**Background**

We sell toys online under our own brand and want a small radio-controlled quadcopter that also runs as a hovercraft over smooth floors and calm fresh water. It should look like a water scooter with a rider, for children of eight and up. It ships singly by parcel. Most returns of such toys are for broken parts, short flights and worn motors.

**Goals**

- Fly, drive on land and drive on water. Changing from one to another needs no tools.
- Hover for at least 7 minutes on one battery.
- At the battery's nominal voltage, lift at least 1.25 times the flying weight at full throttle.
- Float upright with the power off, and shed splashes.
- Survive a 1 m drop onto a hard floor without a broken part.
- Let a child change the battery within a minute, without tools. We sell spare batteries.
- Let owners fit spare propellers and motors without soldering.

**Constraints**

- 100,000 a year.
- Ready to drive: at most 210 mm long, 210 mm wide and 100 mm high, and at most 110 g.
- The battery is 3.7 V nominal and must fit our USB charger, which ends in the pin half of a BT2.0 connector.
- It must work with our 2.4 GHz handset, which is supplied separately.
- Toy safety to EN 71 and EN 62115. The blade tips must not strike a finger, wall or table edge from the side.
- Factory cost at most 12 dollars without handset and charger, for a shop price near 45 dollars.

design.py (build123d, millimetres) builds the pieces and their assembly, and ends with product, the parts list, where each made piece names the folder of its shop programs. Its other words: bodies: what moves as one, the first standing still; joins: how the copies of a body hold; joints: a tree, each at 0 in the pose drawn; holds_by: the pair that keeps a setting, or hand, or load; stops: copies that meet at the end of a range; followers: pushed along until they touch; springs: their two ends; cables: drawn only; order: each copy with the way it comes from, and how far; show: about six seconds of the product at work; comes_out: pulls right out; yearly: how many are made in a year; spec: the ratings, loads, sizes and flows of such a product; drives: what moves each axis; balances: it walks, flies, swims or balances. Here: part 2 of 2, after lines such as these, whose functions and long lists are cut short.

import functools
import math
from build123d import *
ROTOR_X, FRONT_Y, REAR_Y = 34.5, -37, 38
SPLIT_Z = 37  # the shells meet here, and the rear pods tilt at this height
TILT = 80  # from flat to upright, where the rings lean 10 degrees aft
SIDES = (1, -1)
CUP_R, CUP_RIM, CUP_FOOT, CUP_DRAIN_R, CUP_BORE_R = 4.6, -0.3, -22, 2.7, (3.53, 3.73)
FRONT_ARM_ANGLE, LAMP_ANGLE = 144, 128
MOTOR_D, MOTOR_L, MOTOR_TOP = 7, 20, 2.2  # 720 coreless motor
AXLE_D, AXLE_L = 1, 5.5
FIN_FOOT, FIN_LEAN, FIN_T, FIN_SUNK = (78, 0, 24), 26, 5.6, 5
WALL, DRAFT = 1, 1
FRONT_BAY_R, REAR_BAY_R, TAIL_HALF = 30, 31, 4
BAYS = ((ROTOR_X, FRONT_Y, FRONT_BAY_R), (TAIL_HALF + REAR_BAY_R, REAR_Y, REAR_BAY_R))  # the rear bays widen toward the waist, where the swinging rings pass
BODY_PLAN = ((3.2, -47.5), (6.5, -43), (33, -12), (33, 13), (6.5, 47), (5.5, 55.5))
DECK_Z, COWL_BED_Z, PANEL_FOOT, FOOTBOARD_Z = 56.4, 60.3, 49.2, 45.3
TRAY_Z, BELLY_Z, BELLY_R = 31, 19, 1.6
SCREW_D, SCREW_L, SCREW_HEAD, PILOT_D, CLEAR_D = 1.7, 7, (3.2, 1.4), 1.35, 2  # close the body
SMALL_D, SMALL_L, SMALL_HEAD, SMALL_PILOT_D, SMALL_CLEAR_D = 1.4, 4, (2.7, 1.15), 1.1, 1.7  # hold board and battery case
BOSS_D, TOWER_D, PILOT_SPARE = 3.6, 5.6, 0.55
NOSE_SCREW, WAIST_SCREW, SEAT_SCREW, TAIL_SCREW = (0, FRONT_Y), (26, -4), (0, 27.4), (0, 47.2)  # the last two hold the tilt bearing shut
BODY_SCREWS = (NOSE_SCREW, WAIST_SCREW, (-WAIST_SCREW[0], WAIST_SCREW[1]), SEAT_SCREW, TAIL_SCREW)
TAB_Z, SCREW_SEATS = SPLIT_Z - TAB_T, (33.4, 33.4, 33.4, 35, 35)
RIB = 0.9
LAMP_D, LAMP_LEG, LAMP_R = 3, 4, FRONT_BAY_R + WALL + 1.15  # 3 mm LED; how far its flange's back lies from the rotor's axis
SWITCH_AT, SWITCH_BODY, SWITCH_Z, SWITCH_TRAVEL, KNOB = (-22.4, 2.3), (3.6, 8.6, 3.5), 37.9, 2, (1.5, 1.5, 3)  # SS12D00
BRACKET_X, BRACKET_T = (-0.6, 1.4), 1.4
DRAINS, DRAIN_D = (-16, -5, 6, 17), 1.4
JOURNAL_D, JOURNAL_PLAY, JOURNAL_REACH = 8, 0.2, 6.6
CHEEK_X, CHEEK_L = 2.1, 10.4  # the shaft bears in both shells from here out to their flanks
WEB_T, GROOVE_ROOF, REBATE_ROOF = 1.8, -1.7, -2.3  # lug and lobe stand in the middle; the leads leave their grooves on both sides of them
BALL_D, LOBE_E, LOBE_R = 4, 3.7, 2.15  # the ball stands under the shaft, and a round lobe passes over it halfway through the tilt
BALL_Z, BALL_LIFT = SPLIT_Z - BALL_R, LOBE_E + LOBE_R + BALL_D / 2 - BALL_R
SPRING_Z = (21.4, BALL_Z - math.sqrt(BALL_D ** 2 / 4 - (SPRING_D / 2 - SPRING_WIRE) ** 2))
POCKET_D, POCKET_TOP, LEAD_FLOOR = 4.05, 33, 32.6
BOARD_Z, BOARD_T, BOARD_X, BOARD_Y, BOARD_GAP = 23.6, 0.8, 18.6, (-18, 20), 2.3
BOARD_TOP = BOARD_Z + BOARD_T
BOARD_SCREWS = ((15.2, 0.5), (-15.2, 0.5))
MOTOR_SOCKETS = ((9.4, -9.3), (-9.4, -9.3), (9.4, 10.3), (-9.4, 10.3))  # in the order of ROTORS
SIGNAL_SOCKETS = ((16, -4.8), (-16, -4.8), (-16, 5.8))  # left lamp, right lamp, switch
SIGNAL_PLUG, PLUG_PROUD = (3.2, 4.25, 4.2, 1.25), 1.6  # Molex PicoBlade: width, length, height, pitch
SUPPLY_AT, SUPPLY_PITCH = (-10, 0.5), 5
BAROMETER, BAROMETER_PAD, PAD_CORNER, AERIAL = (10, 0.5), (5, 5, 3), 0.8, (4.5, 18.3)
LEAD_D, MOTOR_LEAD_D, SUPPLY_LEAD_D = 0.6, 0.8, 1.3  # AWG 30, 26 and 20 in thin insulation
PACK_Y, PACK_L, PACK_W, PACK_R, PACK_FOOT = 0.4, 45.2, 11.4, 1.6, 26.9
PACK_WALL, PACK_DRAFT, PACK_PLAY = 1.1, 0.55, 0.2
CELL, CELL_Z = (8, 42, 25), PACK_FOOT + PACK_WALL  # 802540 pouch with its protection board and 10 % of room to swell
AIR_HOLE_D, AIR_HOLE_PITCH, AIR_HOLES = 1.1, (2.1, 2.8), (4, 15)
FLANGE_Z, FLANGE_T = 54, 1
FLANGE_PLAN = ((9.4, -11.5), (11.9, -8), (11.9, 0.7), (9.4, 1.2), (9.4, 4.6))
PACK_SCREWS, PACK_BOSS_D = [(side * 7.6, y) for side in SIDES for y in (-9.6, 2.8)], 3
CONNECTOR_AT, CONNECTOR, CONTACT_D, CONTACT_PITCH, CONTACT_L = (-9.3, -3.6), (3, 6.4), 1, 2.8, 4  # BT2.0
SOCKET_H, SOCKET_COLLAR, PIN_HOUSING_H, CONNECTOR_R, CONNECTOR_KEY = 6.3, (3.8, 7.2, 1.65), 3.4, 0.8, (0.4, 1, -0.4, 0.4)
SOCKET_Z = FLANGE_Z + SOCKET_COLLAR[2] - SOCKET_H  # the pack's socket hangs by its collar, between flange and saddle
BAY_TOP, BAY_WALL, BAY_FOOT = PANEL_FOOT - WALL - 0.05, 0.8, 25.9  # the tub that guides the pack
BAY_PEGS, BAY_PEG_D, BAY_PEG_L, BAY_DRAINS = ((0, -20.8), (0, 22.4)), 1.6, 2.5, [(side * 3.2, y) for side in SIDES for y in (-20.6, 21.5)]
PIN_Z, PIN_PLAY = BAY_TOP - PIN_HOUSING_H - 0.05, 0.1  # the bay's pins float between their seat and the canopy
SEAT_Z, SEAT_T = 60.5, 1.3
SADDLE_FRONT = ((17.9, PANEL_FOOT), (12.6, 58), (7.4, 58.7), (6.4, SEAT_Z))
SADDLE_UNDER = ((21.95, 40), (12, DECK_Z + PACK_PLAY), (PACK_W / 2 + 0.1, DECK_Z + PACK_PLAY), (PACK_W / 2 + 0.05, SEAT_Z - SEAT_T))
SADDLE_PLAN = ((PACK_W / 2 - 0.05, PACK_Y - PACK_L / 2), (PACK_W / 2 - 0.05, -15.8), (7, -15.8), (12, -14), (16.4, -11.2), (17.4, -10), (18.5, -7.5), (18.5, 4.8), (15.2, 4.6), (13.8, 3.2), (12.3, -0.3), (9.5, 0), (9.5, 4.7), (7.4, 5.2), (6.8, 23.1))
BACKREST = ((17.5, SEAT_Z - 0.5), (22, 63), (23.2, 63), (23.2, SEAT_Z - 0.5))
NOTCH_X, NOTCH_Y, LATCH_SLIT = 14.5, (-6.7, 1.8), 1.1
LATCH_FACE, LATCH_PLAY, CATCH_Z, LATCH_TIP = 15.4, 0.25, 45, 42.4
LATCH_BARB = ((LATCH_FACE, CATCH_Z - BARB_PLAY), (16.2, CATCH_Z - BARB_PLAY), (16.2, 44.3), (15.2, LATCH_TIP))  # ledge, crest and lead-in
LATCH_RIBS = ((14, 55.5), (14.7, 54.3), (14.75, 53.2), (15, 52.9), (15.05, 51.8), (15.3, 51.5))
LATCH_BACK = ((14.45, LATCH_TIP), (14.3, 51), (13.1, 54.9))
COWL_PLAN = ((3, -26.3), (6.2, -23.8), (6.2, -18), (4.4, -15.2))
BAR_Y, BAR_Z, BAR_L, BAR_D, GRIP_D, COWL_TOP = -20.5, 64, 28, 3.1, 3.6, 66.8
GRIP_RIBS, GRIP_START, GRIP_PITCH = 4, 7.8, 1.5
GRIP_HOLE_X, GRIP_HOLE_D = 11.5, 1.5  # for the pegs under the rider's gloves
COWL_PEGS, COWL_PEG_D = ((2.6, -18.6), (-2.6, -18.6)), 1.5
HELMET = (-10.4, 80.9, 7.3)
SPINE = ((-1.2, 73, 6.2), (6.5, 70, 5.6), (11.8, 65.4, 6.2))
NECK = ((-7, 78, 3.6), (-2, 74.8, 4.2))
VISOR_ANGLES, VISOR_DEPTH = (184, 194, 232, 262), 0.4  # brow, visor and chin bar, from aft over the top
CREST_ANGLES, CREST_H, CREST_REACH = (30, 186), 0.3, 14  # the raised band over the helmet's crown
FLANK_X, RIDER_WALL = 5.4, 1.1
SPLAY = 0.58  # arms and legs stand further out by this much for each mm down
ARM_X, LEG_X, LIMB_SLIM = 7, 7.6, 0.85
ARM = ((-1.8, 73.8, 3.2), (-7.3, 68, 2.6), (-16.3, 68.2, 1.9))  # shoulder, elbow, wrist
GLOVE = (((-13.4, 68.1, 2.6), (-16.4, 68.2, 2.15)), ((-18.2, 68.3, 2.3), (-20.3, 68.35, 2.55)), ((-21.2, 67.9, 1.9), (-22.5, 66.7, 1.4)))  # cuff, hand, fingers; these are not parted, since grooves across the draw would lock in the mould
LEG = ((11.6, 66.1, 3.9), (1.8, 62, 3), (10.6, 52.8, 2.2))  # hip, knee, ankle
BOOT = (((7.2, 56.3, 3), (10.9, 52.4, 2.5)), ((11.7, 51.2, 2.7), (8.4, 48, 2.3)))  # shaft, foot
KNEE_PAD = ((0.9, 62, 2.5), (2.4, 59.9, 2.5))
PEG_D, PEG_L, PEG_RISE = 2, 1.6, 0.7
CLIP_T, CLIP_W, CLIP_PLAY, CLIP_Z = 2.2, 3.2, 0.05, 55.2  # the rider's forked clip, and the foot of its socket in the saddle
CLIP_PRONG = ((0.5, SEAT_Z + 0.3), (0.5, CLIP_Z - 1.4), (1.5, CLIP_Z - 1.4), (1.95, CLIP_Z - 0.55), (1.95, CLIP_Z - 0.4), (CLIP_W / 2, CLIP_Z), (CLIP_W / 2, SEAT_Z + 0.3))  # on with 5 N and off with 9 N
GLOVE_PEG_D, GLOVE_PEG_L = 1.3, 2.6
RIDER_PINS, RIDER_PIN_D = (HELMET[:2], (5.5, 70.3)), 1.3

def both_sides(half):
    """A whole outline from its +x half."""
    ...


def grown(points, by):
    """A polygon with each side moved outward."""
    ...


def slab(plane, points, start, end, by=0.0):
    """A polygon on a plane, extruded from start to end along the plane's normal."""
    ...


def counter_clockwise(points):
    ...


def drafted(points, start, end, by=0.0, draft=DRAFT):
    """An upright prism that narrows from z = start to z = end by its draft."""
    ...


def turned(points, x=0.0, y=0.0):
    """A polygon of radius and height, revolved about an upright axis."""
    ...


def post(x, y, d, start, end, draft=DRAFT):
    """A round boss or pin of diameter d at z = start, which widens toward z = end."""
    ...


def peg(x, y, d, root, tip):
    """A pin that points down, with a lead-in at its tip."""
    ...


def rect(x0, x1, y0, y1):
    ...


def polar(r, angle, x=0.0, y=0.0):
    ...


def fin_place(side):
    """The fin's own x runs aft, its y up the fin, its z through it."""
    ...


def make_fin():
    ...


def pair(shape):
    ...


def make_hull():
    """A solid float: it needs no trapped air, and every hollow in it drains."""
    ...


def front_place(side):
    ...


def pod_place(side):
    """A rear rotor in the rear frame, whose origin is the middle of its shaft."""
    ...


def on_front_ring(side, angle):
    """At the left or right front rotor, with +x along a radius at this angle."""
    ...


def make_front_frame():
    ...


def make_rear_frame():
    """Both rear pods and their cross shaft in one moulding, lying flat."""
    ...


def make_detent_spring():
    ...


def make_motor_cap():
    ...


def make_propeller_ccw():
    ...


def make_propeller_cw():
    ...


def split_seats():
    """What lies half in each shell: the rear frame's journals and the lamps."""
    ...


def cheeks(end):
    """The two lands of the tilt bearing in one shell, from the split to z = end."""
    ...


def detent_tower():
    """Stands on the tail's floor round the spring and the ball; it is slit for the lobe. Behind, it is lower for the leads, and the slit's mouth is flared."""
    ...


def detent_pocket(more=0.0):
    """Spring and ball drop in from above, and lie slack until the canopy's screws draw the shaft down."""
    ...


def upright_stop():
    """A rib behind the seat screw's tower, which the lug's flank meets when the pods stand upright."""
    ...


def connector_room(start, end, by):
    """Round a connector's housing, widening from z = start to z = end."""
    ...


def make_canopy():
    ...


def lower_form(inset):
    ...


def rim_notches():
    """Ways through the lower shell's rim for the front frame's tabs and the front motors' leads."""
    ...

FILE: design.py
@functools.cache
def make_lower_shell():
    floor, (sx, sy) = BELLY_Z + WALL / 2, SWITCH_AT
    with BuildPart() as inside:
        add(post(*NOSE_SCREW, TOWER_D + 1.8, TAB_Z, TRAY_Z))
        add([post(x, y, TOWER_D, TAB_Z, TRAY_Z) for x, y in BODY_SCREWS[1:3]])
        add([post(x, y, TOWER_D, SPLIT_Z, BELLY_Z) for x, y in (SEAT_SCREW, TAIL_SCREW)])
        add([post(x, y, BOSS_D, BOARD_Z, BELLY_Z) for x, y in BOARD_SCREWS])
        add([*cheeks(BELLY_Z), detent_tower(), upright_stop()])
        # Posts under the battery bay; a web ties the rear one to the tower
        add([post(x, y, BOSS_D + 0.2, BAY_FOOT, BELLY_Z) for x, y in BAY_PEGS])
        add(drafted(rect(-RIB / 2, RIB / 2, BAY_PEGS[1][1], SEAT_SCREW[1]), BAY_FOOT - 0.5, BELLY_Z, draft=-DRAFT))
        add(drafted(rect(sx + BRACKET_X[0], sx + BRACKET_X[1], sy + SWITCH_BODY[1] / 2, sy + SWITCH_BODY[1]), SPLIT_Z, TRAY_Z, draft=-DRAFT))  # ties the switch's rear bracket to the wall
        add(lower_form(WALL / 2) + slab(Plane.XY, rect(-40, 40, -60, 60), SPLIT_Z, 40), mode=Mode.INTERSECT)
    with BuildPart() as p:
        add(lower_form(0))
        add(lower_form(WALL), mode=Mode.SUBTRACT)
        add(inside.part)
        add(post(0, REAR_Y, POCKET_D + 2 * WALL - 0.2, SPRING_Z[0] - WALL, SPRING_Z[0] + 4))  # under the detent's spring
        # Brackets for the switch
        for side in SIDES:
            end = sy + side * (SWITCH_BODY[1] / 2 + 0.05)
            add(drafted(rect(sx + BRACKET_X[0], sx + BRACKET_X[1], *sorted((end - side * 1.2, end + side * BRACKET_T))), SWITCH_Z + 1.6, TRAY_Z + WALL / 2, draft=-DRAFT))
        add(drafted(rect(sx - 2, sx + 2, sy - SWITCH_BODY[1] / 2, sy + SWITCH_BODY[1] / 2), SWITCH_Z, SWITCH_Z + 2, 0.05, -DRAFT), mode=Mode.SUBTRACT)
        # Lugs that locate the canopy at the waist
        wall = BODY_PLAN[2][0] - WALL
        root = ((wall - 1.7, TRAY_Z + WALL / 2), (wall + 0.4, TRAY_Z + WALL / 2), (wall + 0.4, SPLIT_Z))
        tip = ((wall - 0.1, SPLIT_Z), (wall - 0.2, SPLIT_Z + 1), (wall - 0.6, SPLIT_Z + 1.5), (wall - 1.5, SPLIT_Z + 1.5))
        add(pair(slab(Plane.XZ, root + tip, -5, -2) & drafted(rect(0, 40, 3, 4), SPLIT_Z + 2, TRAY_Z, draft=-0.6)))
        add([*split_seats(), *rim_notches(), detent_pocket()], mode=Mode.SUBTRACT)
        add([post(x, y, SCREW_HEAD[0] + 0.4, z, BELLY_Z - 1, 0.55) + post(x, y, CLEAR_D, z, SPLIT_Z, 0) for (x, y), z in zip(BODY_SCREWS, SCREW_SEATS)], mode=Mode.SUBTRACT)
        add([post(x, y, BAY_PEG_D + 0.1, BAY_FOOT - BAY_PEG_L - 0.5, BAY_FOOT) for x, y in BAY_PEGS], mode=Mode.SUBTRACT)
        add([post(x, y, SMALL_PILOT_D, BOARD_TOP - SMALL_L - PILOT_SPARE, BOARD_TOP, 0) for x, y in BOARD_SCREWS], mode=Mode.SUBTRACT)
        # Drains in the detent's pocket, the tail and the belly
        add([post(0, y, DRAIN_D, BELLY_Z, TRAY_Z - 2, 0) for y in (REAR_Y, REAR_Y + 4.6)], mode=Mode.SUBTRACT)
        with BuildSketch(Plane.XY.offset(floor)):
            with Locations(*[(0, y) for y in DRAINS]):
                SlotOverall(8, 1.2)
        extrude(amount=WALL, both=True, mode=Mode.SUBTRACT)
    return p.part


def bay_form(wall):
    """The battery case's drafted outline, with its play and a wall round it."""
    more = PACK_PLAY + wall - (FLANGE_Z - BAY_TOP) * math.tan(math.radians(PACK_DRAFT))
    with BuildPart() as p:
        with BuildSketch(Plane((0, PACK_Y, BAY_TOP))):
            RectangleRounded(PACK_W + 2 * more, PACK_L + 2 * more, PACK_R + more)
        extrude(amount=BAY_FOOT + BAY_WALL - wall - BAY_TOP, taper=PACK_DRAFT)
    return p.part


def pin_seat():
    """The pocket of the bay's pins, and the open slot that their leads are laid through."""
    x, y = CONNECTOR_AT
    return [connector_room(PIN_Z, BAY_TOP, PIN_PLAY), drafted(rect(x - 4, x + 0.9, y - 2.2, y + 2.2), PIN_Z - 1, BAY_TOP, draft=-DRAFT)]


@functools.cache
def make_battery_bay():
    """A tub that guides the pack, parts it from the leads and sheds drips past both ends of the board; the canopy holds it down on two posts."""
    (x, y), (w, l) = CONNECTOR_AT, CONNECTOR
    with BuildPart() as p:
        add(bay_form(BAY_WALL))
        add(drafted(rect(x - w / 2, -PACK_W / 2, y - l / 2, y + l / 2), BAY_TOP, PIN_Z - BAY_WALL, BAY_WALL + 0.25))
        add([bay_form(0), *pin_seat()], mode=Mode.SUBTRACT)
        add([peg(*spot, BAY_PEG_D, BAY_FOOT, BAY_FOOT - BAY_PEG_L) for spot in BAY_PEGS])
        with Locations(*[(*spot, BAY_FOOT + BAY_WALL) for spot in BAY_DRAINS]):
            Hole(DRAIN_D / 2, BAY_WALL)
    return p.part


# ---------------------------------------------------------------- electrics

@functools.cache
def make_flight_board():
    with BuildPart() as p:
        with BuildSketch():
            Polygon(*rect(-BOARD_X, BOARD_X, *BOARD_Y), align=None)
            for x, y, r in BAYS:
                with Locations((x, y), (-x, y)):
                    Circle(r + BOARD_GAP, mode=Mode.SUBTRACT)
            with Locations(*BOARD_SCREWS):
                Circle(SMALL_CLEAR_D / 2, mode=Mode.SUBTRACT)
        extrude(amount=BOARD_T)
    return p.part


def block(size):
    """A box that stands on z = 0."""
    with BuildPart() as p:
        Box(*size, align=(Align.CENTER, Align.CENTER, Align.MIN))
    return p.part


def make_barometer_pad():
    with BuildPart() as p:
        with BuildSketch():
            RectangleRounded(*BAROMETER_PAD[:2], PAD_CORNER)
        extrude(amount=BAROMETER_PAD[2])
    return p.part


def plug_nose(size, play=0.0):
    """The keyed part of a plug that stands in its socket."""
    w, l, h, _ = size
    return Pos(0, 0, 1) * (block((w - 1.4 + play, l - 1 + play, h - 1)) + Pos(w / 2 - 0.7, 0, 0) * block((0.6 + play, 1 + play, h - 1)))


def connector_socket(size):
    with BuildPart() as p:
        add(block(size[:3]))
        add(plug_nose(size, -0.03), mode=Mode.SUBTRACT)
    return p.part


def connector_plug(size):
    with BuildPart() as p:
        add(plug_nose(size))
        add(Pos(0, 0, size[2]) * block((size[0] - 0.4, size[1], PLUG_PROUD)))
    return p.part


def contacts(d, start, end):
    return [post(0, side * CONTACT_PITCH / 2, d, start, end, 0) for side in SIDES]


def connector_housing(height):
    with BuildPart() as p:
        with BuildSketch():
            RectangleRounded(*CONNECTOR, CONNECTOR_R)
        extrude(amount=height)
    return p.part


def make_pin_connector():
    with BuildPart() as p:
        add(connector_housing(PIN_HOUSING_H))
        add(contacts(CONTACT_D, PIN_HOUSING_H, PIN_HOUSING_H + CONTACT_L))
        add(slab(Plane.XY, rect(*CONNECTOR_KEY), PIN_HOUSING_H, PIN_HOUSING_H + CONTACT_L))
    return p.part


def make_socket_connector():
    with BuildPart() as p:
        add(connector_housing(SOCKET_H))
        add(Pos(0, 0, SOCKET_H - SOCKET_COLLAR[2]) * block(SOCKET_COLLAR))
        add([*contacts(CONTACT_D - 0.02, 0, CONTACT_L + 0.2), slab(Plane.XY, rect(*CONNECTOR_KEY), 0, CONTACT_L + 0.2, 0.1)], mode=Mode.SUBTRACT)
    return p.part


def make_cell():
    with BuildPart() as p:
        add(block(CELL))
        fillet(p.edges().filter_by(Axis.Z), 1.5)
    return p.part


def make_motor_can():
    with BuildPart() as p:
        add(post(0, 0, MOTOR_D, -MOTOR_L, 0, 0))
        chamfer(p.edges().filter_by(GeomType.CIRCLE), 0.25)
        add(post(0, 0, 2.6, 0, 0.6, 0))
        add(post(0, 0, AXLE_D + 0.04, 3 - MOTOR_L, 1, 0), mode=Mode.SUBTRACT)
    return p.part


def make_motor_shaft():
    return post(0, 0, AXLE_D, 3.03 - MOTOR_L, AXLE_L, 0)


def make_lamp():
    with BuildPart() as p:
        add(turned(((0, 0), (1.9, 0), (1.9, 1), (LAMP_D / 2, 1), (LAMP_D / 2, 5.16), (0, 5.16))))
        fillet(p.edges().group_by(Axis.Z)[-1], LAMP_D / 2 - 0.1)
        add([Pos(x, 0, -LAMP_LEG) * block((0.5, 0.5, LAMP_LEG)) for x in (-1.27, 1.27)])
    return p.part


def make_switch():
    with BuildPart() as p:
        add(block(SWITCH_BODY))
        add([Pos(0, y, -2.5) * block((0.4, 0.6, 2.5)) for y in (-2, 0, 2)])
        add(Pos(0, 0, SWITCH_BODY[2] - 1) * block((KNOB[0] + 0.1, KNOB[1] + SWITCH_TRAVEL, 1)), mode=Mode.SUBTRACT)
    return p.part


def make_switch_knob():
    return block((*KNOB[:2], KNOB[2] + 1))


def tapping_screw(d, length, head):
    across, high = head
    with BuildPart() as p:
        add(turned(((0, -length), (0.15, -length), (d / 2, 0.8 * d - length), (d / 2, 0), (across / 2, 0), (across / 2, 0.58 * high), (0.35 * across, high), (0, high))))
        add([Pos(0, 0, high / 2) * block(size) for size in ((d, 0.4, 1), (0.4, d, 1))], mode=Mode.SUBTRACT)
    return p.part


# ---------------------------------------------------------------- battery module

def saddle_room():
    """All that lies under the saddle."""
    return slab(Plane.XZ, both_sides(SADDLE_UNDER), -40, 40)


def saddle_latch():
    """A ribbed tongue in the side panel's notch. Its barb catches under a lip of the canopy; a pinch of about 12 N frees it."""
    with BuildPart() as p:
        add(slab(Plane.XZ, (*LATCH_RIBS, *LATCH_BARB, *LATCH_BACK), -10, 10))
        add(drafted(rect(10, 20, NOTCH_Y[0] + LATCH_SLIT, NOTCH_Y[1] - LATCH_SLIT), LATCH_TIP - 0.2, 56, draft=0.6), mode=Mode.INTERSECT)
    return p.part


def clip_room(top, by):
    """Round the rider's clip, widening from the foot of its socket to z = top."""
    return drafted(rect(0, CLIP_T, SPINE[2][0] - CLIP_W / 2, SPINE[2][0] + CLIP_W / 2), CLIP_Z, top, by, -0.55)


@functools.cache
def make_saddle():
    with BuildPart() as p:
        with BuildSketch(Plane.XZ) as s:
            Polygon(*both_sides(SADDLE_FRONT), align=None)
            fillet([v for v in s.vertices() if v.Y > PANEL_FOOT + 1], 1.4)
        extrude(amount=30, both=True)
        add(slab(Plane.YZ, BACKREST, -5.8, 5.8))
        add(drafted(both_sides(SADDLE_PLAN), PANEL_FOOT - 1, 65, 0.1, 0.6), mode=Mode.INTERSECT)
        add(saddle_room(), mode=Mode.SUBTRACT)
        add(pair(drafted(rect(NOTCH_X, 20, *NOTCH_Y), PANEL_FOOT - 1, SEAT_Z, draft=-DRAFT)), mode=Mode.SUBTRACT)
        add(pair(saddle_latch()))
        add([post(x, y, PACK_BOSS_D, FLANGE_Z, DECK_Z + 0.5) for x, y in PACK_SCREWS])
        add([post(x, y, SMALL_PILOT_D, FLANGE_Z - FLANGE_T + SMALL_L + PILOT_SPARE, FLANGE_Z, 0) for x, y in PACK_SCREWS], mode=Mode.SUBTRACT)
        add([post(x, y, COWL_PEG_D, SEAT_Z + 2, SEAT_Z - 0.5, 0) for x, y in COWL_PEGS])
        add(connector_room(SOCKET_Z + SOCKET_H + 0.05, DECK_Z + 0.5, -1))  # backs the pack's socket
        # The rider's socket
        add(clip_room(SEAT_Z - SEAT_T / 2, WALL))
        add(clip_room(SEAT_Z, CLIP_PLAY), mode=Mode.SUBTRACT)
    return p.part


@functools.cache
def make_battery_case():
    """An open box with a vented floor, and a flange that is screwed under the saddle."""
    y, lean = CONNECTOR_AT[1], (FLANGE_Z - CELL_Z) * math.tan(math.radians(PACK_DRAFT))
    with BuildPart() as p:
        with BuildSketch(Plane((0, PACK_Y, FLANGE_Z)), mode=Mode.PRIVATE) as waist:
            RectangleRounded(PACK_W, PACK_L, PACK_R)
        extrude(waist.sketch, amount=PACK_FOOT - FLANGE_Z, taper=PACK_DRAFT)
        fillet(p.edges().group_by(Axis.Z)[0], 0.6)
        extrude(waist.sketch, amount=SEAT_Z - SEAT_T - 0.05 - FLANGE_Z, taper=PACK_DRAFT)
        add(slab(Plane.XY, both_sides(FLANGE_PLAN), FLANGE_Z - FLANGE_T, FLANGE_Z))
        with BuildSketch(Plane((0, PACK_Y, CELL_Z))):
            RectangleRounded(PACK_W - 2 * (PACK_WALL + lean), PACK_L - 2 * (PACK_WALL + lean), PACK_R - PACK_WALL)
        extrude(amount=SEAT_Z - CELL_Z, taper=-PACK_DRAFT, mode=Mode.SUBTRACT)
        with Locations((0, PACK_Y, CELL_Z)):
            with GridLocations(*AIR_HOLE_PITCH, *AIR_HOLES):
                Hole(AIR_HOLE_D / 2, PACK_WALL + 0.1)
        with Locations(*[(*spot, FLANGE_Z) for spot in PACK_SCREWS]):
            Hole(SMALL_CLEAR_D / 2, FLANGE_T)
        add(connector_room(FLANGE_Z - FLANGE_T, FLANGE_Z, 0.05), mode=Mode.SUBTRACT)
        add(drafted(rect(-6.5, -3, y - CONNECTOR[1] / 2, y + CONNECTOR[1] / 2), FLANGE_Z, SEAT_Z, draft=-DRAFT), mode=Mode.SUBTRACT)  # way for the cell's leads
    return p.part


def cowl_form():
    with BuildPart() as p:
        for z, by in ((SEAT_Z, -0.25), (BAR_Z, 0), (COWL_TOP - 0.9, -0.15), (COWL_TOP, -1.1)):
            with BuildSketch(Plane.XY.offset(z)):
                Polygon(*grown(both_sides(COWL_PLAN), by), align=None)
        loft(ruled=True)
    return p.part


@functools.cache
def make_handlebar():
    ribs = [p for k in range(GRIP_RIBS) for p in ((BAR_D / 2, GRIP_START + k * GRIP_PITCH), (GRIP_D / 2, GRIP_START + k * GRIP_PITCH + 0.3), (GRIP_D / 2, GRIP_START + (k + 1) * GRIP_PITCH - 0.3))]
    grip = turned(((0, 5), (BAR_D / 2, 5), *ribs, (BAR_D / 2 - 0.2, BAR_L / 2), (0, BAR_L / 2)))
    with BuildPart() as p:
        add(cowl_form())
        add([Pos(0, BAR_Y, BAR_Z) * Rot(0, side * 90, 0) * grip for side in SIDES])
        with Locations(*[(side * GRIP_HOLE_X, BAR_Y, COWL_TOP) for side in SIDES]):
            Hole(GRIP_HOLE_D / 2)
        # Cored from below
        add(drafted(both_sides((*COWL_PLAN[:2], (COWL_PLAN[1][0], BAR_Y + 0.9))), SEAT_Z, COWL_TOP - 1.3, -1.4), mode=Mode.SUBTRACT)
        add([post(x, y, COWL_PEG_D + 0.06, COWL_TOP - 1.8, SEAT_Z, 0.6) for x, y in COWL_PEGS], mode=Mode.SUBTRACT)
    return p.part


# ---------------------------------------------------------------- rider

def capsule(a, b, inset=0.0):
    """Two balls (y, z, radius) in the plane x = 0 and the cone that touches both."""
    ra, rb, length = a[2] - inset, b[2] - inset, math.dist(a[:2], b[:2])
    touch = math.degrees(math.acos((ra - rb) / length))
    with BuildPart() as p:
        with BuildSketch():
            with BuildLine():
                ThreePointArc((-ra, 0), polar(ra, (180 + touch) / 2), polar(ra, touch))
                Line(polar(ra, touch), polar(rb, touch, length))
                ThreePointArc(polar(rb, touch, length), polar(rb, touch / 2, length), (length + rb, 0))
                Line((length + rb, 0), (-ra, 0))
            make_face()
        revolve(axis=Axis.X)
    return Plane((0, *a[:2]), x_dir=(0, b[0] - a[0], b[1] - a[1]), z_dir=(1, 0, 0)).location * p.part


def chain(joints, inset=0.0):
    """Capsules from joint to joint; each begins a little inside the one before."""
    return [capsule((*a[:2], a[2] - 0.25 * bool(k)), b, inset) for k, (a, b) in enumerate(zip(joints, joints[1:]))]


def helmet_band(start, end, low, high, reach):
    """A strip of the helmet's shell between two angles about the ears' line."""
    with BuildPart() as p:
        with BuildSketch():
            with BuildLine():
                ThreePointArc(polar(high, 90 - reach), (0, high), polar(high, 90 + reach))
                Line(polar(high, 90 + reach), polar(low, 90 + reach))
                ThreePointArc(polar(low, 90 + reach), (0, low), polar(low, 90 - reach))
                Line(polar(low, 90 - reach), polar(high, 90 - reach))
            make_face()
        revolve(axis=Axis.X, revolution_arc=end - start)
    return Pos(0, *HELMET[:2]) * Rot(start, 0, 0) * p.part


@functools.cache
def torso_form(inset):
    with BuildPart() as p:
        add(chain(SPINE, inset) + chain(NECK, inset))
        add(slab(Plane.YZ, rect(-30, 30, SEAT_Z + inset, 95), inset - FLANK_X, FLANK_X - inset), mode=Mode.INTERSECT)
        with Locations((0, *HELMET[:2])):
            Sphere(HELMET[2] - inset * (1 + VISOR_DEPTH / RIDER_WALL), rotation=(0, 90, 0))
    return p.part


def along_x(y, z, d, start, end, draft=0.0):
    return Plane.YZ.location * post(y, z, d, start, end, draft)


def limb_peg(joints, d, start, end):
    return along_x(joints[0][0], joints[0][1] + PEG_RISE, d, start, end)


@functools.cache
def torso_half():
    r, (brow, visor, chin, throat) = HELMET[2], VISOR_ANGLES
    with BuildPart() as p:
        add(torso_form(0))
        add([helmet_band(brow, visor - 3, r - 0.3, r + VISOR_DEPTH, 72), helmet_band(chin + 3, throat, r - 0.3, r + VISOR_DEPTH, 62)])
        add(helmet_band(*CREST_ANGLES, r - 0.2, r + CREST_H, CREST_REACH))
        add(helmet_band(visor, chin, r - VISOR_DEPTH, r + 0.2, 62), mode=Mode.SUBTRACT)
        add(along_x(*HELMET[:2], 3.2, r - 1, r + 0.35, -10))
        split(bisect_by=Plane.YZ)
        add(torso_form(RIDER_WALL), mode=Mode.SUBTRACT)
        add([along_x(y, z, BOSS_D - 0.5, 0, depth, DRAFT) for (y, z), depth in zip(RIDER_PINS, (r - 0.9, FLANK_X - 0.6))])
        add([limb_peg(joints, PEG_D + 0.06, FLANK_X - RIDER_WALL - 0.5, FLANK_X + 0.1) for joints in (ARM, LEG)], mode=Mode.SUBTRACT)
    return p.part


@functools.cache
def make_rider_left():
    with BuildPart() as p:
        add(torso_half())
        add([along_x(y, z, RIDER_PIN_D, -1.8, 0) for y, z in RIDER_PINS])
        # Clips into the saddle of any pack
        for side in SIDES:
            with BuildSketch(Plane.YZ):
                Polygon(*counter_clockwise([(SPINE[2][0] + side * y, z) for y, z in CLIP_PRONG]), align=None)
            extrude(amount=CLIP_T, taper=0.55)
    return p.part


@functools.cache
def make_rider_right():
    with BuildPart() as p:
        add(torso_half().mirror(Plane.YZ))
        add([along_x(y, z, RIDER_PIN_D + 0.06, -2.4, 0) for y, z in RIDER_PINS], mode=Mode.SUBTRACT)
    return p.part


def limb_plane(joints, x):
    """The slanted plane that a limb's bones lie in."""
    return Plane((x, 0, joints[0][1]), x_dir=(0, 1, 0), z_dir=(1, 0, SPLAY))

@functools.cache
def limb(joints, gear, x):
    with BuildPart() as flat:
        add(chain(joints) + [capsule(*ends) for ends in gear])
    splay = Matrix([[LIMB_SLIM, 0, -SPLAY, x + SPLAY * joints[0][1]], [0, 1, 0, 0], [0, 0, 1, 0], [0, 0, 0, 1]])
    with BuildPart() as p:
        add(flat.part.transform_geometry(splay))
        split(bisect_by=Plane.YZ.offset(FLANK_X))
        add(limb_peg(joints, PEG_D, FLANK_X - PEG_L, FLANK_X + 0.5))
    return p.part


def make_left_arm():
    with BuildPart() as p:
        add(limb(ARM, GLOVE, ARM_X))
        add(peg(GRIP_HOLE_X, BAR_Y, GLOVE_PEG_D, BAR_Z + GRIP_D / 2 + 1, BAR_Z + GRIP_D / 2 - GLOVE_PEG_L))
    return p.part


def make_right_arm():
    return mirror(make_left_arm(), Plane.YZ)


def make_left_leg():
    return limb(LEG, (*BOOT, KNEE_PAD), LEG_X)


def make_right_leg():
    return mirror(make_left_leg(), Plane.YZ)


# ---------------------------------------------------------------- assembly

ROTORS = ("front left", "front right", "rear left", "rear right")
FRAME_PLACE = Pos(0, REAR_Y, SPLIT_Z) * Rot(TILT, 0, 0)
PLACES = (front_place(1), front_place(-1), FRAME_PLACE * pod_place(1), FRAME_PLACE * pod_place(-1))
PROPELLERS = ("Propeller CW-1", "Propeller CCW-1", "Propeller CCW-2", "Propeller CW-2")
BLADE_ANGLES = (84, 86, 130, 50)
LAMP_PLACES = [on_front_ring(side, LAMP_ANGLE) * Pos(LAMP_R, 0, 0) * Rot(0, -90, 0) for side in SIDES]


def at(place, *point):
    return list((place * Pos(*point)).position)


def way(place, *direction):
    return list((Vector(*at(place, *direction)) - place.position).normalized())


def on_board(x, y):
    return Pos(x, y, BOARD_TOP) * Rot(0, 0, 0 if x > 0 else 180)


def on_motor_socket(x, y, height):
    """Upside down, and keyed so that plus lies toward the nearer end of the board."""
    return Pos(x, y, BOARD_TOP + height) * Rot(0, 0, 0 if y > PACK_Y else 180) * Rot(180, 0, 0)


def plug_end(spot, pitch, height, k):
    """Where lead k goes down into a plug."""
    return ["craft", [spot[0], spot[1] + k * pitch / 2, BOARD_TOP + height], [0, 0, -1]]


def signal_end(n, k):
    return plug_end(SIGNAL_SOCKETS[n], SIGNAL_PLUG[3], SIGNAL_PLUG[2] + PLUG_PROUD, k)


def in_body(path, side=1):
    """Points and directions in the left half of the body, or their mirror image."""
    return [["craft", [side * p[0], *p[1:]], [side * d[0], *d[1:]]] for p, d in path]


def rear_lead(side, k):
    """Round the back of the shaft, over it in a bow that takes up the tilt, down behind the battery bay and under its corner. Lead 1 lies innermost."""
    x, r, out = CHEEK_X - 0.55, JOURNAL_D / 2 + 0.85 - k * MOTOR_LEAD_D / 2, -k * MOTOR_LEAD_D / 2
    shaft = [((3.6, -out, REBATE_ROOF - 0.45), (-1, 0.15, 0)), ((x, 2.8, REBATE_ROOF - 0.9 - out), (0, 1, 0)), *(((x, *polar(r, angle)), (0, *polar(1, angle + 90))) for angle in (-15, 20))]
    onward = [((x, 35, 43.6 + out), (0, -1, 0.5)), ((x, 32.4, 45.6 + out), (0, -1, 0.5)), ((2.7, 29.6, 45 + out), (0.4, -1, -0.8)), ((3.4, 26.6 - out, 40.5), (0.1, -0.5, -1)), ((4.1 + out, 25.2, 34), (0, 0, -1)), ((4.2 + out, 25.1, 27), (0, 0, -1)),
              ((5 + out, 22.6 + out / 2, 25.1), (0.4, -1, 0)), ((7.3 + out, 18.8 + out / 2, 25.4), (0.5, -1, 0.2)), ((8.6 + out, 16.2, 29), (0.1, -0.2, 1)), ((9 + out, 15.4, 34.5), (0, -0.1, 1)), ((9.4 + out, 13 - 2 * out, 37.4 + out), (0, -1, 0))]
    return [*(["pods", at(FRAME_PLACE, side * p[0], *p[1:]), way(FRAME_PLACE, side * d[0], *d[1:])] for p, d in shaft), *in_body(onward, side)]


def motor_lead(n, k):
    """Out of the can's foot, up the cup between its ribs, under the main arm, into the body and down into its plug."""
    place, side, seat, y = PLACES[n], SIDES[n % 2], MOTOR_TOP - MOTOR_L, k * MOTOR_LEAD_D / 2
    bend, rise, lane = 2.4, -CUP_R - 0.6, side * k
    path = [((x, y, z), (math.sin(math.radians(angle)), 0, -math.cos(math.radians(angle)))) for angle in range(0, -181, -45) for x, z in [polar(bend, angle, rise + bend, seat)]]
    path += [((rise, y, -8.4), (0, 0, 1)), ((-8.4, y, -5.2), (-1, 0, 0.15)), ((-16, y, -3.6), (-1, 0, 0.25))]
    if n < 2:
        path += [((-25, y, -0.7), (-1, 0, 0)), ((-FRONT_BAY_R - WALL + 0.3, y, -0.7), (-1, 0, 0))]
        onward = in_body([((8 - 0.4 * lane, -16, SPLIT_Z), (0, 1, 0.3)), ((8.8 - 0.4 * lane, -12 + lane, SPLIT_Z + 0.6 + 0.4 * lane), (0.3, 1, 0))], side)
    else:
        path += [((-23, y, GROOVE_ROOF - 0.55), (-1, 0, 0))]
        onward = rear_lead(side, lane)
    return [*(["craft" if n < 2 else "pods", at(place, *p), way(place, *d)] for p, d in path), *onward, plug_end(MOTOR_SOCKETS[n], CONTACT_PITCH, SOCKET_H + PIN_HOUSING_H, lane)]


def lamp_lead(n, k):
    place, side = LAMP_PLACES[n], SIDES[n]
    return [["craft", at(place, k * 1.27, 0, -LAMP_LEG), way(place, 0, 0, -1)], *in_body([((13 - 0.5 * k, -4.6 + 0.7 * k, SPLIT_Z - 2 + 1.2 * k), (1, 0.3, -0.7))], side), signal_end(n, k)]


def switch_lead(k):
    return [["craft", [SWITCH_AT[0] + 0.2, SWITCH_AT[1] + 1 + k, SWITCH_Z - 2], [1, 0, 0]], signal_end(2, k)]


def cell_lead(k):
    x, y = CONNECTOR_AT[0], CONNECTOR_AT[1] + k * CONTACT_PITCH / 2
    return [["craft", [0, y, CELL_Z + CELL[2]], [-1, 0, 0.8]], ["craft", [x + SOCKET_COLLAR[0] / 2, y, FLANGE_Z + SOCKET_COLLAR[2] / 2], [-1, 0, 0]]]


def supply_lead(k):
    """The board's pigtail, from the bay's pins down into its hole, with slack to lift the pins out of their seat."""
    (x, y), (foot_x, foot_y) = CONNECTOR_AT, SUPPLY_AT
    return in_body([((x, y + k * CONTACT_PITCH / 2, PIN_Z), (0, 0, -1)), ((x, foot_y + 3.2 + k * 1.6, SPLIT_Z - 2), (0, 0.2, -1)), ((foot_x, foot_y + k * SUPPLY_PITCH / 2, BOARD_TOP), (0, 0, -1))])


def aerial():
    """A quarter wave of wire, soldered into the board, that lies on the floor under it."""
    (x, y), floor = AERIAL, BELLY_Z + WALL + LEAD_D
    return [["craft", [x, y, BOARD_Z], [0, 0, -1]], ["craft", [x + 1.4, y - 2.7, floor], [0.5, -1, 0]], ["craft", [11.5, 3, floor], [0, -1, 0]], ["craft", [10, -9, floor], [-0.3, -1, 0]]]


def copies(name, *numbers):
    return [f"{name}-{n}" for n in numbers]


def made(folder, material, finish):
    return {"folder": folder, "material": material, "finish": finish}


def rotor_steps(n):
    """A motor into its cup, plug first, then its cap and its propeller."""
    up = way(PLACES[n], 0, 0, 1)
    return [{"put": [f"Motor can-{n + 1}", f"Motor shaft-{n + 1}"], "from": up, "travel": 30}, {"put": [f"Motor cap-{n + 1}"], "from": up, "travel": 22}, {"put": [PROPELLERS[n]], "from": up, "travel": 12}]


if __name__ == "__main__":
    can, axle = make_motor_can(), make_motor_shaft()
    pins, socket = make_pin_connector(), make_socket_connector()
    body_screw, small_screw = tapping_screw(SCREW_D, SCREW_L, SCREW_HEAD), tapping_screw(SMALL_D, SMALL_L, SMALL_HEAD)
    assembly = Compound(children=[
        make_hull(),  # Hull-1
        *[fin_place(side) * make_fin() for side in SIDES],  # Fin
        make_lower_shell(),  # Lower shell-1
        make_canopy(),  # Canopy-1
        make_front_frame(),  # Front frame-1
        FRAME_PLACE * make_rear_frame(),  # Rear frame-1
        Pos(0, REAR_Y, BALL_Z) * Sphere(BALL_D / 2),  # Detent ball-1
        Pos(0, REAR_Y, SPRING_Z[0]) * make_detent_spring(),  # Detent spring-1
        *[place * Pos(0, 0, MOTOR_TOP) * can for place in PLACES],  # Motor can
        *[place * Pos(0, 0, MOTOR_TOP) * axle for place in PLACES],  # Motor shaft
        *[place * make_motor_cap() for place in PLACES],  # Motor cap
        *[PLACES[n] * Rot(0, 0, BLADE_ANGLES[n]) * make_propeller_cw() for n in (0, 3)],  # Propeller CW
        *[PLACES[n] * Rot(0, 0, BLADE_ANGLES[n]) * make_propeller_ccw() for n in (1, 2)],  # Propeller CCW
        Pos(0, 0, BOARD_Z) * make_flight_board(),  # Flight board-1
        Pos(*BAROMETER, BOARD_TOP) * make_barometer_pad(),  # Barometer pad-1
        make_battery_bay(),  # Battery bay-1
        Pos(*CONNECTOR_AT, PIN_Z) * pins,  # Pin connector-1
        *[on_motor_socket(*spot, SOCKET_H) * socket for spot in MOTOR_SOCKETS],  # Motor socket
        *[on_motor_socket(*spot, SOCKET_H + PIN_HOUSING_H) * pins for spot in MOTOR_SOCKETS],  # Motor plug
        *[on_board(*spot) * connector_socket(SIGNAL_PLUG) for spot in SIGNAL_SOCKETS],  # Signal socket
        *[on_board(*spot) * connector_plug(SIGNAL_PLUG) for spot in SIGNAL_SOCKETS],  # Signal plug
        *[place * make_lamp() for place in LAMP_PLACES],  # Lamp
        Pos(*SWITCH_AT, SWITCH_Z) * make_switch(),  # Power switch-1
        Pos(SWITCH_AT[0], SWITCH_AT[1] - SWITCH_TRAVEL / 2, SWITCH_Z + SWITCH_BODY[2] - 1) * make_switch_knob(),  # Switch knob-1
        *[Pos(x, y, BOARD_TOP) * small_screw for x, y in BOARD_SCREWS],  # Board screw
        *[Pos(x, y, z) * Rot(180, 0, 0) * body_screw for (x, y), z in zip(BODY_SCREWS, SCREW_SEATS)],  # Body screw
        make_battery_case(),  # Battery case-1
        Pos(0, PACK_Y, CELL_Z) * make_cell(),  # Cell-1
        Pos(*CONNECTOR_AT, SOCKET_Z) * socket,  # Socket connector-1
        *[Pos(x, y, FLANGE_Z - FLANGE_T) * Rot(180, 0, 0) * small_screw for x, y in PACK_SCREWS],  # Pack screw
        make_saddle(),  # Saddle-1
        make_handlebar(),  # Handlebar-1
        make_rider_left(),  # Rider left-1
        make_rider_right(),  # Rider right-1
        make_left_arm(),  # Left arm-1
        make_right_arm(),  # Right arm-1
        make_left_leg(),  # Left leg-1
        make_right_leg(),  # Right leg-1
    ])

BLUE, TURQUOISE, BLACK, PROPELLER_BLUE = "#1f6dbd plastic", "#45dfee plastic", "#1b1b1d plastic", "#2b8fe0 plastic"
MOTOR = "coreless DC motor 720, 3.7 V, 60000 rpm unloaded, 0.59 ohm, 6.3 A at stall, 1 mm shaft, AWG 26 leads"
SWITCH = "slide switch SS12D00, 50 V 0.5 A, with detent"
UP, DOWN, LEFT, RIGHT = [0, 0, 1], [0, 0, -1], [1, 0, 0], [-1, 0, 0]
HOVER = 60  # the aircraft flies without its hull
LEAD_COLOURS = (("blue", "red"), ("white", "black"), ("white", "black"), ("blue", "red"))

product = {
    "name": "Land, water and air toy quadcopter with foam hovercraft hull",
    "yearly": 100000,
    "pieces": {
        "Hull": made("hull", "foam", "#2a7cf0 plastic"),
        "Fin": made("fin", "foam", "#262626 plastic"),
        "Lower shell": made("lower_shell", "ABS", TURQUOISE),
        "Canopy": made("canopy", "ABS", BLUE),
        "Front frame": made("front_frame", "PP", TURQUOISE),
        "Rear frame": made("rear_frame", "PP", TURQUOISE),
        "Motor cap": made("motor_cap", "PP", TURQUOISE),
        "Propeller CW": made("propeller_cw", "PP", PROPELLER_BLUE),
        "Propeller CCW": made("propeller_ccw", "PP", PROPELLER_BLUE),
        "Detent spring": made("detent_spring", "stainless steel 304", "stainless steel"),
        "Flight board": made("flight_board", "FR4", "green plastic"),
        "Barometer pad": made("barometer_pad", "foam", "dark grey plastic"),
        "Battery bay": made("battery_bay", "PP", BLACK),
        "Battery case": made("battery_case", "ABS", BLACK),
        "Saddle": made("saddle", "ABS", BLACK),
        "Handlebar": made("handlebar", "ABS", BLACK),
        **{name: made(name.lower().replace(" ", "_"), "ABS", "chrome") for name in ("Rider left", "Rider right", "Left arm", "Right arm", "Left leg", "Right leg")},
        "Motor can": {"bought": MOTOR, "material": "steel", "finish": "nickel", "grams": 3.2},
        "Motor shaft": {"bought": MOTOR, "material": "stainless steel", "finish": "stainless steel", "grams": 0.14},
        "Cell": {"bought": "lithium-polymer pouch cell 802540, 3.7 V 750 mAh 25C, with protection board and thermistor", "material": "aluminium", "finish": "aluminium", "grams": 16.5},
        **{name: {"bought": "connector BT2.0, socket half, solder tails, 9 A, 15 A in bursts", "material": "PA6", "finish": "white plastic", "grams": 0.2} for name in ("Socket connector", "Motor socket")},
        **{name: {"bought": "connector BT2.0, pin half, solder tails, 9 A, 15 A in bursts", "material": "PA6", "finish": "white plastic", "grams": 0.15} for name in ("Pin connector", "Motor plug")},
        "Signal socket": {"bought": "Molex PicoBlade socket 53047-0210, 1 A", "material": "PA6", "finish": "white plastic", "grams": 0.06},
        "Signal plug": {"bought": "Molex PicoBlade plug 51021-0200, 1 A", "material": "PA6", "finish": "white plastic", "grams": 0.04},
        "Lamp": {"bought": "LED 3", "finish": "#cfe0ff plastic"},
        "Power switch": {"bought": SWITCH, "material": "steel", "finish": "nickel", "grams": 0.25},
        "Switch knob": {"bought": SWITCH, "material": "PA6", "finish": "black plastic", "grams": 0.02},
        "Detent ball": {"bought": f"BALL {BALL_D}", "material": "stainless steel"},
        "Body screw": {"bought": f"TAPPING {SCREW_D}x{SCREW_L}", "material": "stainless steel"},
        **{name: {"bought": f"TAPPING {SMALL_D}x{SMALL_L}", "material": "stainless steel"} for name in ("Board screw", "Pack screw")},
    },
    "bodies": {
        "hull": ["Hull-1", *copies("Fin", 1, 2)],
        "craft": [*(f"{name}-1" for name in ("Lower shell", "Canopy", "Front frame", "Detent spring", "Flight board", "Barometer pad", "Battery bay", "Pin connector", "Power switch", "Battery case", "Cell",
                                             "Socket connector", "Saddle", "Handlebar", "Rider left", "Rider right", "Left arm", "Right arm", "Left leg", "Right leg")),
                  *(f"{name}-{n + 1}" for name, count in (("Motor can", 2), ("Motor cap", 2), ("Motor socket", 4), ("Motor plug", 4), ("Signal socket", 3), ("Signal plug", 3), ("Lamp", 2),
                                                          ("Board screw", 2), ("Body screw", 5), ("Pack screw", 4)) for n in range(count))],
        "pods": ["Rear frame-1", *copies("Motor can", 3, 4), *copies("Motor cap", 3, 4)],
        **{f"{name} propeller": [f"Motor shaft-{n + 1}", PROPELLERS[n]] for n, name in enumerate(ROTORS)},
        "ball": ["Detent ball-1"],
        "knob": ["Switch knob-1"],
    },
    "joins": [
        *[[fin, "Hull-1", "glue"] for fin in copies("Fin", 1, 2)],
        *[join for n, cup in enumerate(("Front frame-1", "Front frame-1", "Rear frame-1", "Rear frame-1")) for join in (
            [f"Motor can-{n + 1}", cup, "press"], [f"Motor cap-{n + 1}", cup, "snap"], [f"Motor shaft-{n + 1}", PROPELLERS[n], "press"])],
        *[[part, "Flight board-1", "solder"] for part in (*copies("Motor socket", 1, 2, 3, 4), *copies("Signal socket", 1, 2, 3))],
        # Plugs are held by their sprung contacts and can be drawn by hand
        ["Socket connector-1", "Pin connector-1", "press"],
        *[[f"{kind} plug-{n + 1}", f"{kind} socket-{n + 1}", "press"] for kind, count in (("Motor", 4), ("Signal", 3)) for n in range(count)],
        *[[part, "Lower shell-1", "glue"] for part in ("Power switch-1", *copies("Lamp", 1, 2))],
        ["Barometer pad-1", "Flight board-1", "glue"],  # the pad is self-adhesive
        ["Cell-1", "Battery case-1", "glue"],  # the cell is held by double-sided tape
        ["Saddle-1", "Canopy-1", "snap"],
        ["Handlebar-1", "Saddle-1", "glue"],
        ["Rider left-1", "Saddle-1", "snap"],  # the rider pulls off, and goes on to the next pack
        *[[part, "Rider left-1", "glue"] for part in ("Rider right-1", "Left arm-1", "Left leg-1")],
        *[[part, "Rider right-1", "glue"] for part in ("Right arm-1", "Right leg-1")],
    ],
    "joints": [
        # The foam grips the two front rings, and lets go when the aircraft is lifted out to fly
        {"name": "lift out", "type": "slide", "on": "hull", "moves": "craft", "at": [0, FRONT_Y, SPLIT_Z], "axis": UP, "range": [0, HOVER], "comes_out": True, "holds_by": ["Hull-1", "Front frame-1"]},
        {"name": "tilt", "type": "hinge", "on": "craft", "moves": "pods", "at": [0, REAR_Y, SPLIT_Z], "axis": LEFT, "range": [-TILT, 0], "holds_by": ["Detent ball-1", "Rear frame-1"]},
        *[{"name": name, "type": "hinge", "on": "craft" if n < 2 else "pods", "moves": f"{name} propeller", "at": at(PLACES[n], 0, 0, MOTOR_TOP), "axis": way(PLACES[n], 0, 0, 1)} for n, name in enumerate(ROTORS)],
        {"name": "detent", "type": "slide", "on": "craft", "moves": "ball", "at": [0, REAR_Y, BALL_Z], "axis": DOWN, "range": [0, BALL_LIFT + 0.05]},
        {"name": "power", "type": "slide", "on": "craft", "moves": "knob", "at": [*SWITCH_AT, SWITCH_Z + SWITCH_BODY[2]], "axis": [0, 1, 0], "range": [0, SWITCH_TRAVEL], "holds_by": ["Switch knob-1", "Power switch-1"]},
    ],
    "stops": [
        {"joint": "tilt", "at": 0, "between": ["Rear frame-1", "Lower shell-1"]},
        {"joint": "tilt", "at": -TILT, "between": ["Rear frame-1", "Canopy-1"]},
        *[{"joint": "power", "at": end, "between": ["Switch knob-1", "Power switch-1"]} for end in (0, SWITCH_TRAVEL)],
    ],
    "followers": [{"joint": "detent", "between": ["Detent ball-1", "Rear frame-1"], "toward": -1}],
    "springs": [{"copy": "Detent spring-1", "from": ["ball", [0, REAR_Y, SPRING_Z[1]]], "to": ["craft", [0, REAR_Y, SPRING_Z[0]]]}],
    # Direct drive, 0.58 mN m an ampere. A rotor hovers a quarter of the 83 g aircraft with 0.88 mN m and 1.65 A; at full throttle it lifts 28 g
    # at 28,000 rpm and 2.2 A with the cell at 3.7 V, and 31 g with the cell charged; on the cell it stalls at 3 mN m and 5.3 A
    "drives": [{"joint": name, "by": [f"Motor can-{n + 1}", f"Motor shaft-{n + 1}"], "rated": 0.001, "peak": 0.003, "speed": 28000 * 6, "brake": False} for n, name in enumerate(ROTORS)],
    "balances": True,
    # CELL: the cell through its protection board, the bay's BT2.0 pair (9 A, 15 A in bursts) and an AWG 20 pigtail to J1, 3.7 V; 8.8 A at full throttle,
    #   and 16.5 A for the milliseconds until U1 limits it if all four stall, since cell, leads, switch and shunt add 65 milliohms
    # VBAT for the motors and VSW for lamps and regulator: from CELL through MOSFETs Q6 and Q7, whose gates the power switch on J8 pulls down; switched off, all sockets but J8 are dead
    # 3.0 V: regulator U5 from VSW, 60 mA; controller U1, radio U2 with its wire aerial, motion sensor U3, barometer U4
    # Motors: low-side MOSFETs Q1 to Q4 with flyback diodes, BT2.0 sockets J2 to J5, two AWG 26 leads each under the main arm; the rear ones lie in the cross shaft
    # Blocked rotor: U1 reads the cell's current on shunt R14, keeps it under 9 A, and cuts all four within 0.3 s when it is 1 A above what their duty asks
    # Motor heat: U1 pulses the motors at 48 kHz, gives full throttle for 5 s, and then holds each to the duty of its rated 1.85 A
    # Lamps: MOSFET Q5, sockets J6 and J7, 5 mA each; red runs from the anode to pin 1, which lies forward on J6 and aft on J7
    "cables": [
        *[{"d": MOTOR_LEAD_D, "finish": f"{colour} plastic", "through": motor_lead(n, k)} for n in range(4) for k, colour in zip(SIDES, LEAD_COLOURS[n])],
        *[{"d": LEAD_D, "finish": f"{colour} plastic", "through": lamp_lead(n, k)} for n, side in enumerate(SIDES) for k, colour in zip((-side, side), ("red", "black"))],
        *[{"d": LEAD_D, "finish": "red plastic", "through": switch_lead(k)} for k in SIDES],
        *[{"d": SUPPLY_LEAD_D, "finish": f"{colour} plastic", "through": lead(k)} for lead in (cell_lead, supply_lead) for k, colour in zip(SIDES, ("red", "black"))],
        {"d": LEAD_D, "finish": "grey plastic", "through": aerial()},
    ],
    "order": [
        {"put": ["Lower shell-1"]},
        # The board comes with its aerial and the pigtail of the bay's pins soldered in
        {"group": "board", "steps": [{"put": ["Flight board-1"]}, {"put": ["Barometer pad-1", *copies("Motor socket", 1, 2, 3, 4), *copies("Signal socket", 1, 2, 3)], "from": UP, "travel": 10}]},
        {"put": ["@board"], "from": UP, "travel": 25},
        {"put": copies("Board screw", 1, 2), "from": UP, "travel": 25},
        {"put": ["Power switch-1", "Switch knob-1"], "from": UP, "travel": 12},
        {"put": copies("Lamp", 1, 2), "from": UP, "travel": 12},
        {"group": "front rotors", "steps": [{"put": ["Front frame-1"]}, *rotor_steps(0), *rotor_steps(1)]},
        {"put": ["@front rotors"], "from": UP, "travel": 35},
        {"put": ["Detent spring-1"], "from": UP, "travel": 20},
        {"put": ["Detent ball-1"], "from": UP, "travel": 12},
        {"group": "rear rotors", "steps": [{"put": ["Rear frame-1"]}, *rotor_steps(2), *rotor_steps(3)]},
        {"put": ["@rear rotors"], "from": UP, "travel": 45},
        {"put": [*copies("Motor plug", 1, 2, 3, 4), *copies("Signal plug", 1, 2, 3)], "from": UP, "travel": 25},
        {"put": ["Battery bay-1"], "from": UP, "travel": 30},
        {"put": ["Pin connector-1"], "from": UP, "travel": 4},
        {"put": ["Canopy-1"], "from": UP, "travel": 40},
        {"put": copies("Body screw", 1, 2, 3, 4, 5), "from": DOWN, "travel": 30},
        {"group": "rider", "steps": [{"put": ["Rider left-1"]}, {"put": ["Rider right-1"], "from": RIGHT, "travel": 8},
                                     {"put": ["Left arm-1", "Left leg-1"], "from": LEFT, "travel": 10}, {"put": ["Right arm-1", "Right leg-1"], "from": RIGHT, "travel": 10}]},
        {"group": "battery module", "steps": [{"put": ["Battery case-1"]}, {"put": ["Cell-1", "Socket connector-1"], "from": UP, "travel": 35}, {"put": ["Saddle-1"], "from": UP, "travel": 15},
                                              {"put": copies("Pack screw", 1, 2, 3, 4), "from": DOWN, "travel": 32}, {"put": ["Handlebar-1"], "from": UP, "travel": 8}]},
        {"put": ["@battery module"], "from": UP, "travel": 45},
        {"put": ["@rider"], "from": UP, "travel": 25},
        {"group": "hull", "steps": [{"put": ["Hull-1"]}, *[{"put": [f"Fin-{n + 1}"], "from": [side * math.sin(math.radians(FIN_LEAN)), 0, math.cos(math.radians(FIN_LEAN))], "travel": 25} for n, side in enumerate(SIDES)]]},
        {"put": ["@hull"], "from": DOWN, "travel": 50},
    ],
    "show": [
        {"move": {"front left": -1080, "front right": 1080, "rear left": 1440, "rear right": -1440}, "seconds": 1.2, "steady": True},
        {"move": {"front left": -1800, "front right": 1800, "rear left": 2520, "rear right": -1800}, "seconds": 0.8, "steady": True},
        {"move": {"tilt": -TILT}, "seconds": 0.8},
        {"move": {"lift out": HOVER / 2}, "seconds": 0.6},
        {"move": {"lift out": HOVER, "front left": -3600, "front right": 3600, "rear left": 4320, "rear right": -3600}, "seconds": 1.8, "steady": True},
        {"move": {"lift out": 0}, "seconds": 0.8},
        {"move": {"tilt": 0}, "seconds": 0.8},
    ],
    "spec": {"size": [180, 180, 90], "grams": 98, "volts": 3.7},
}
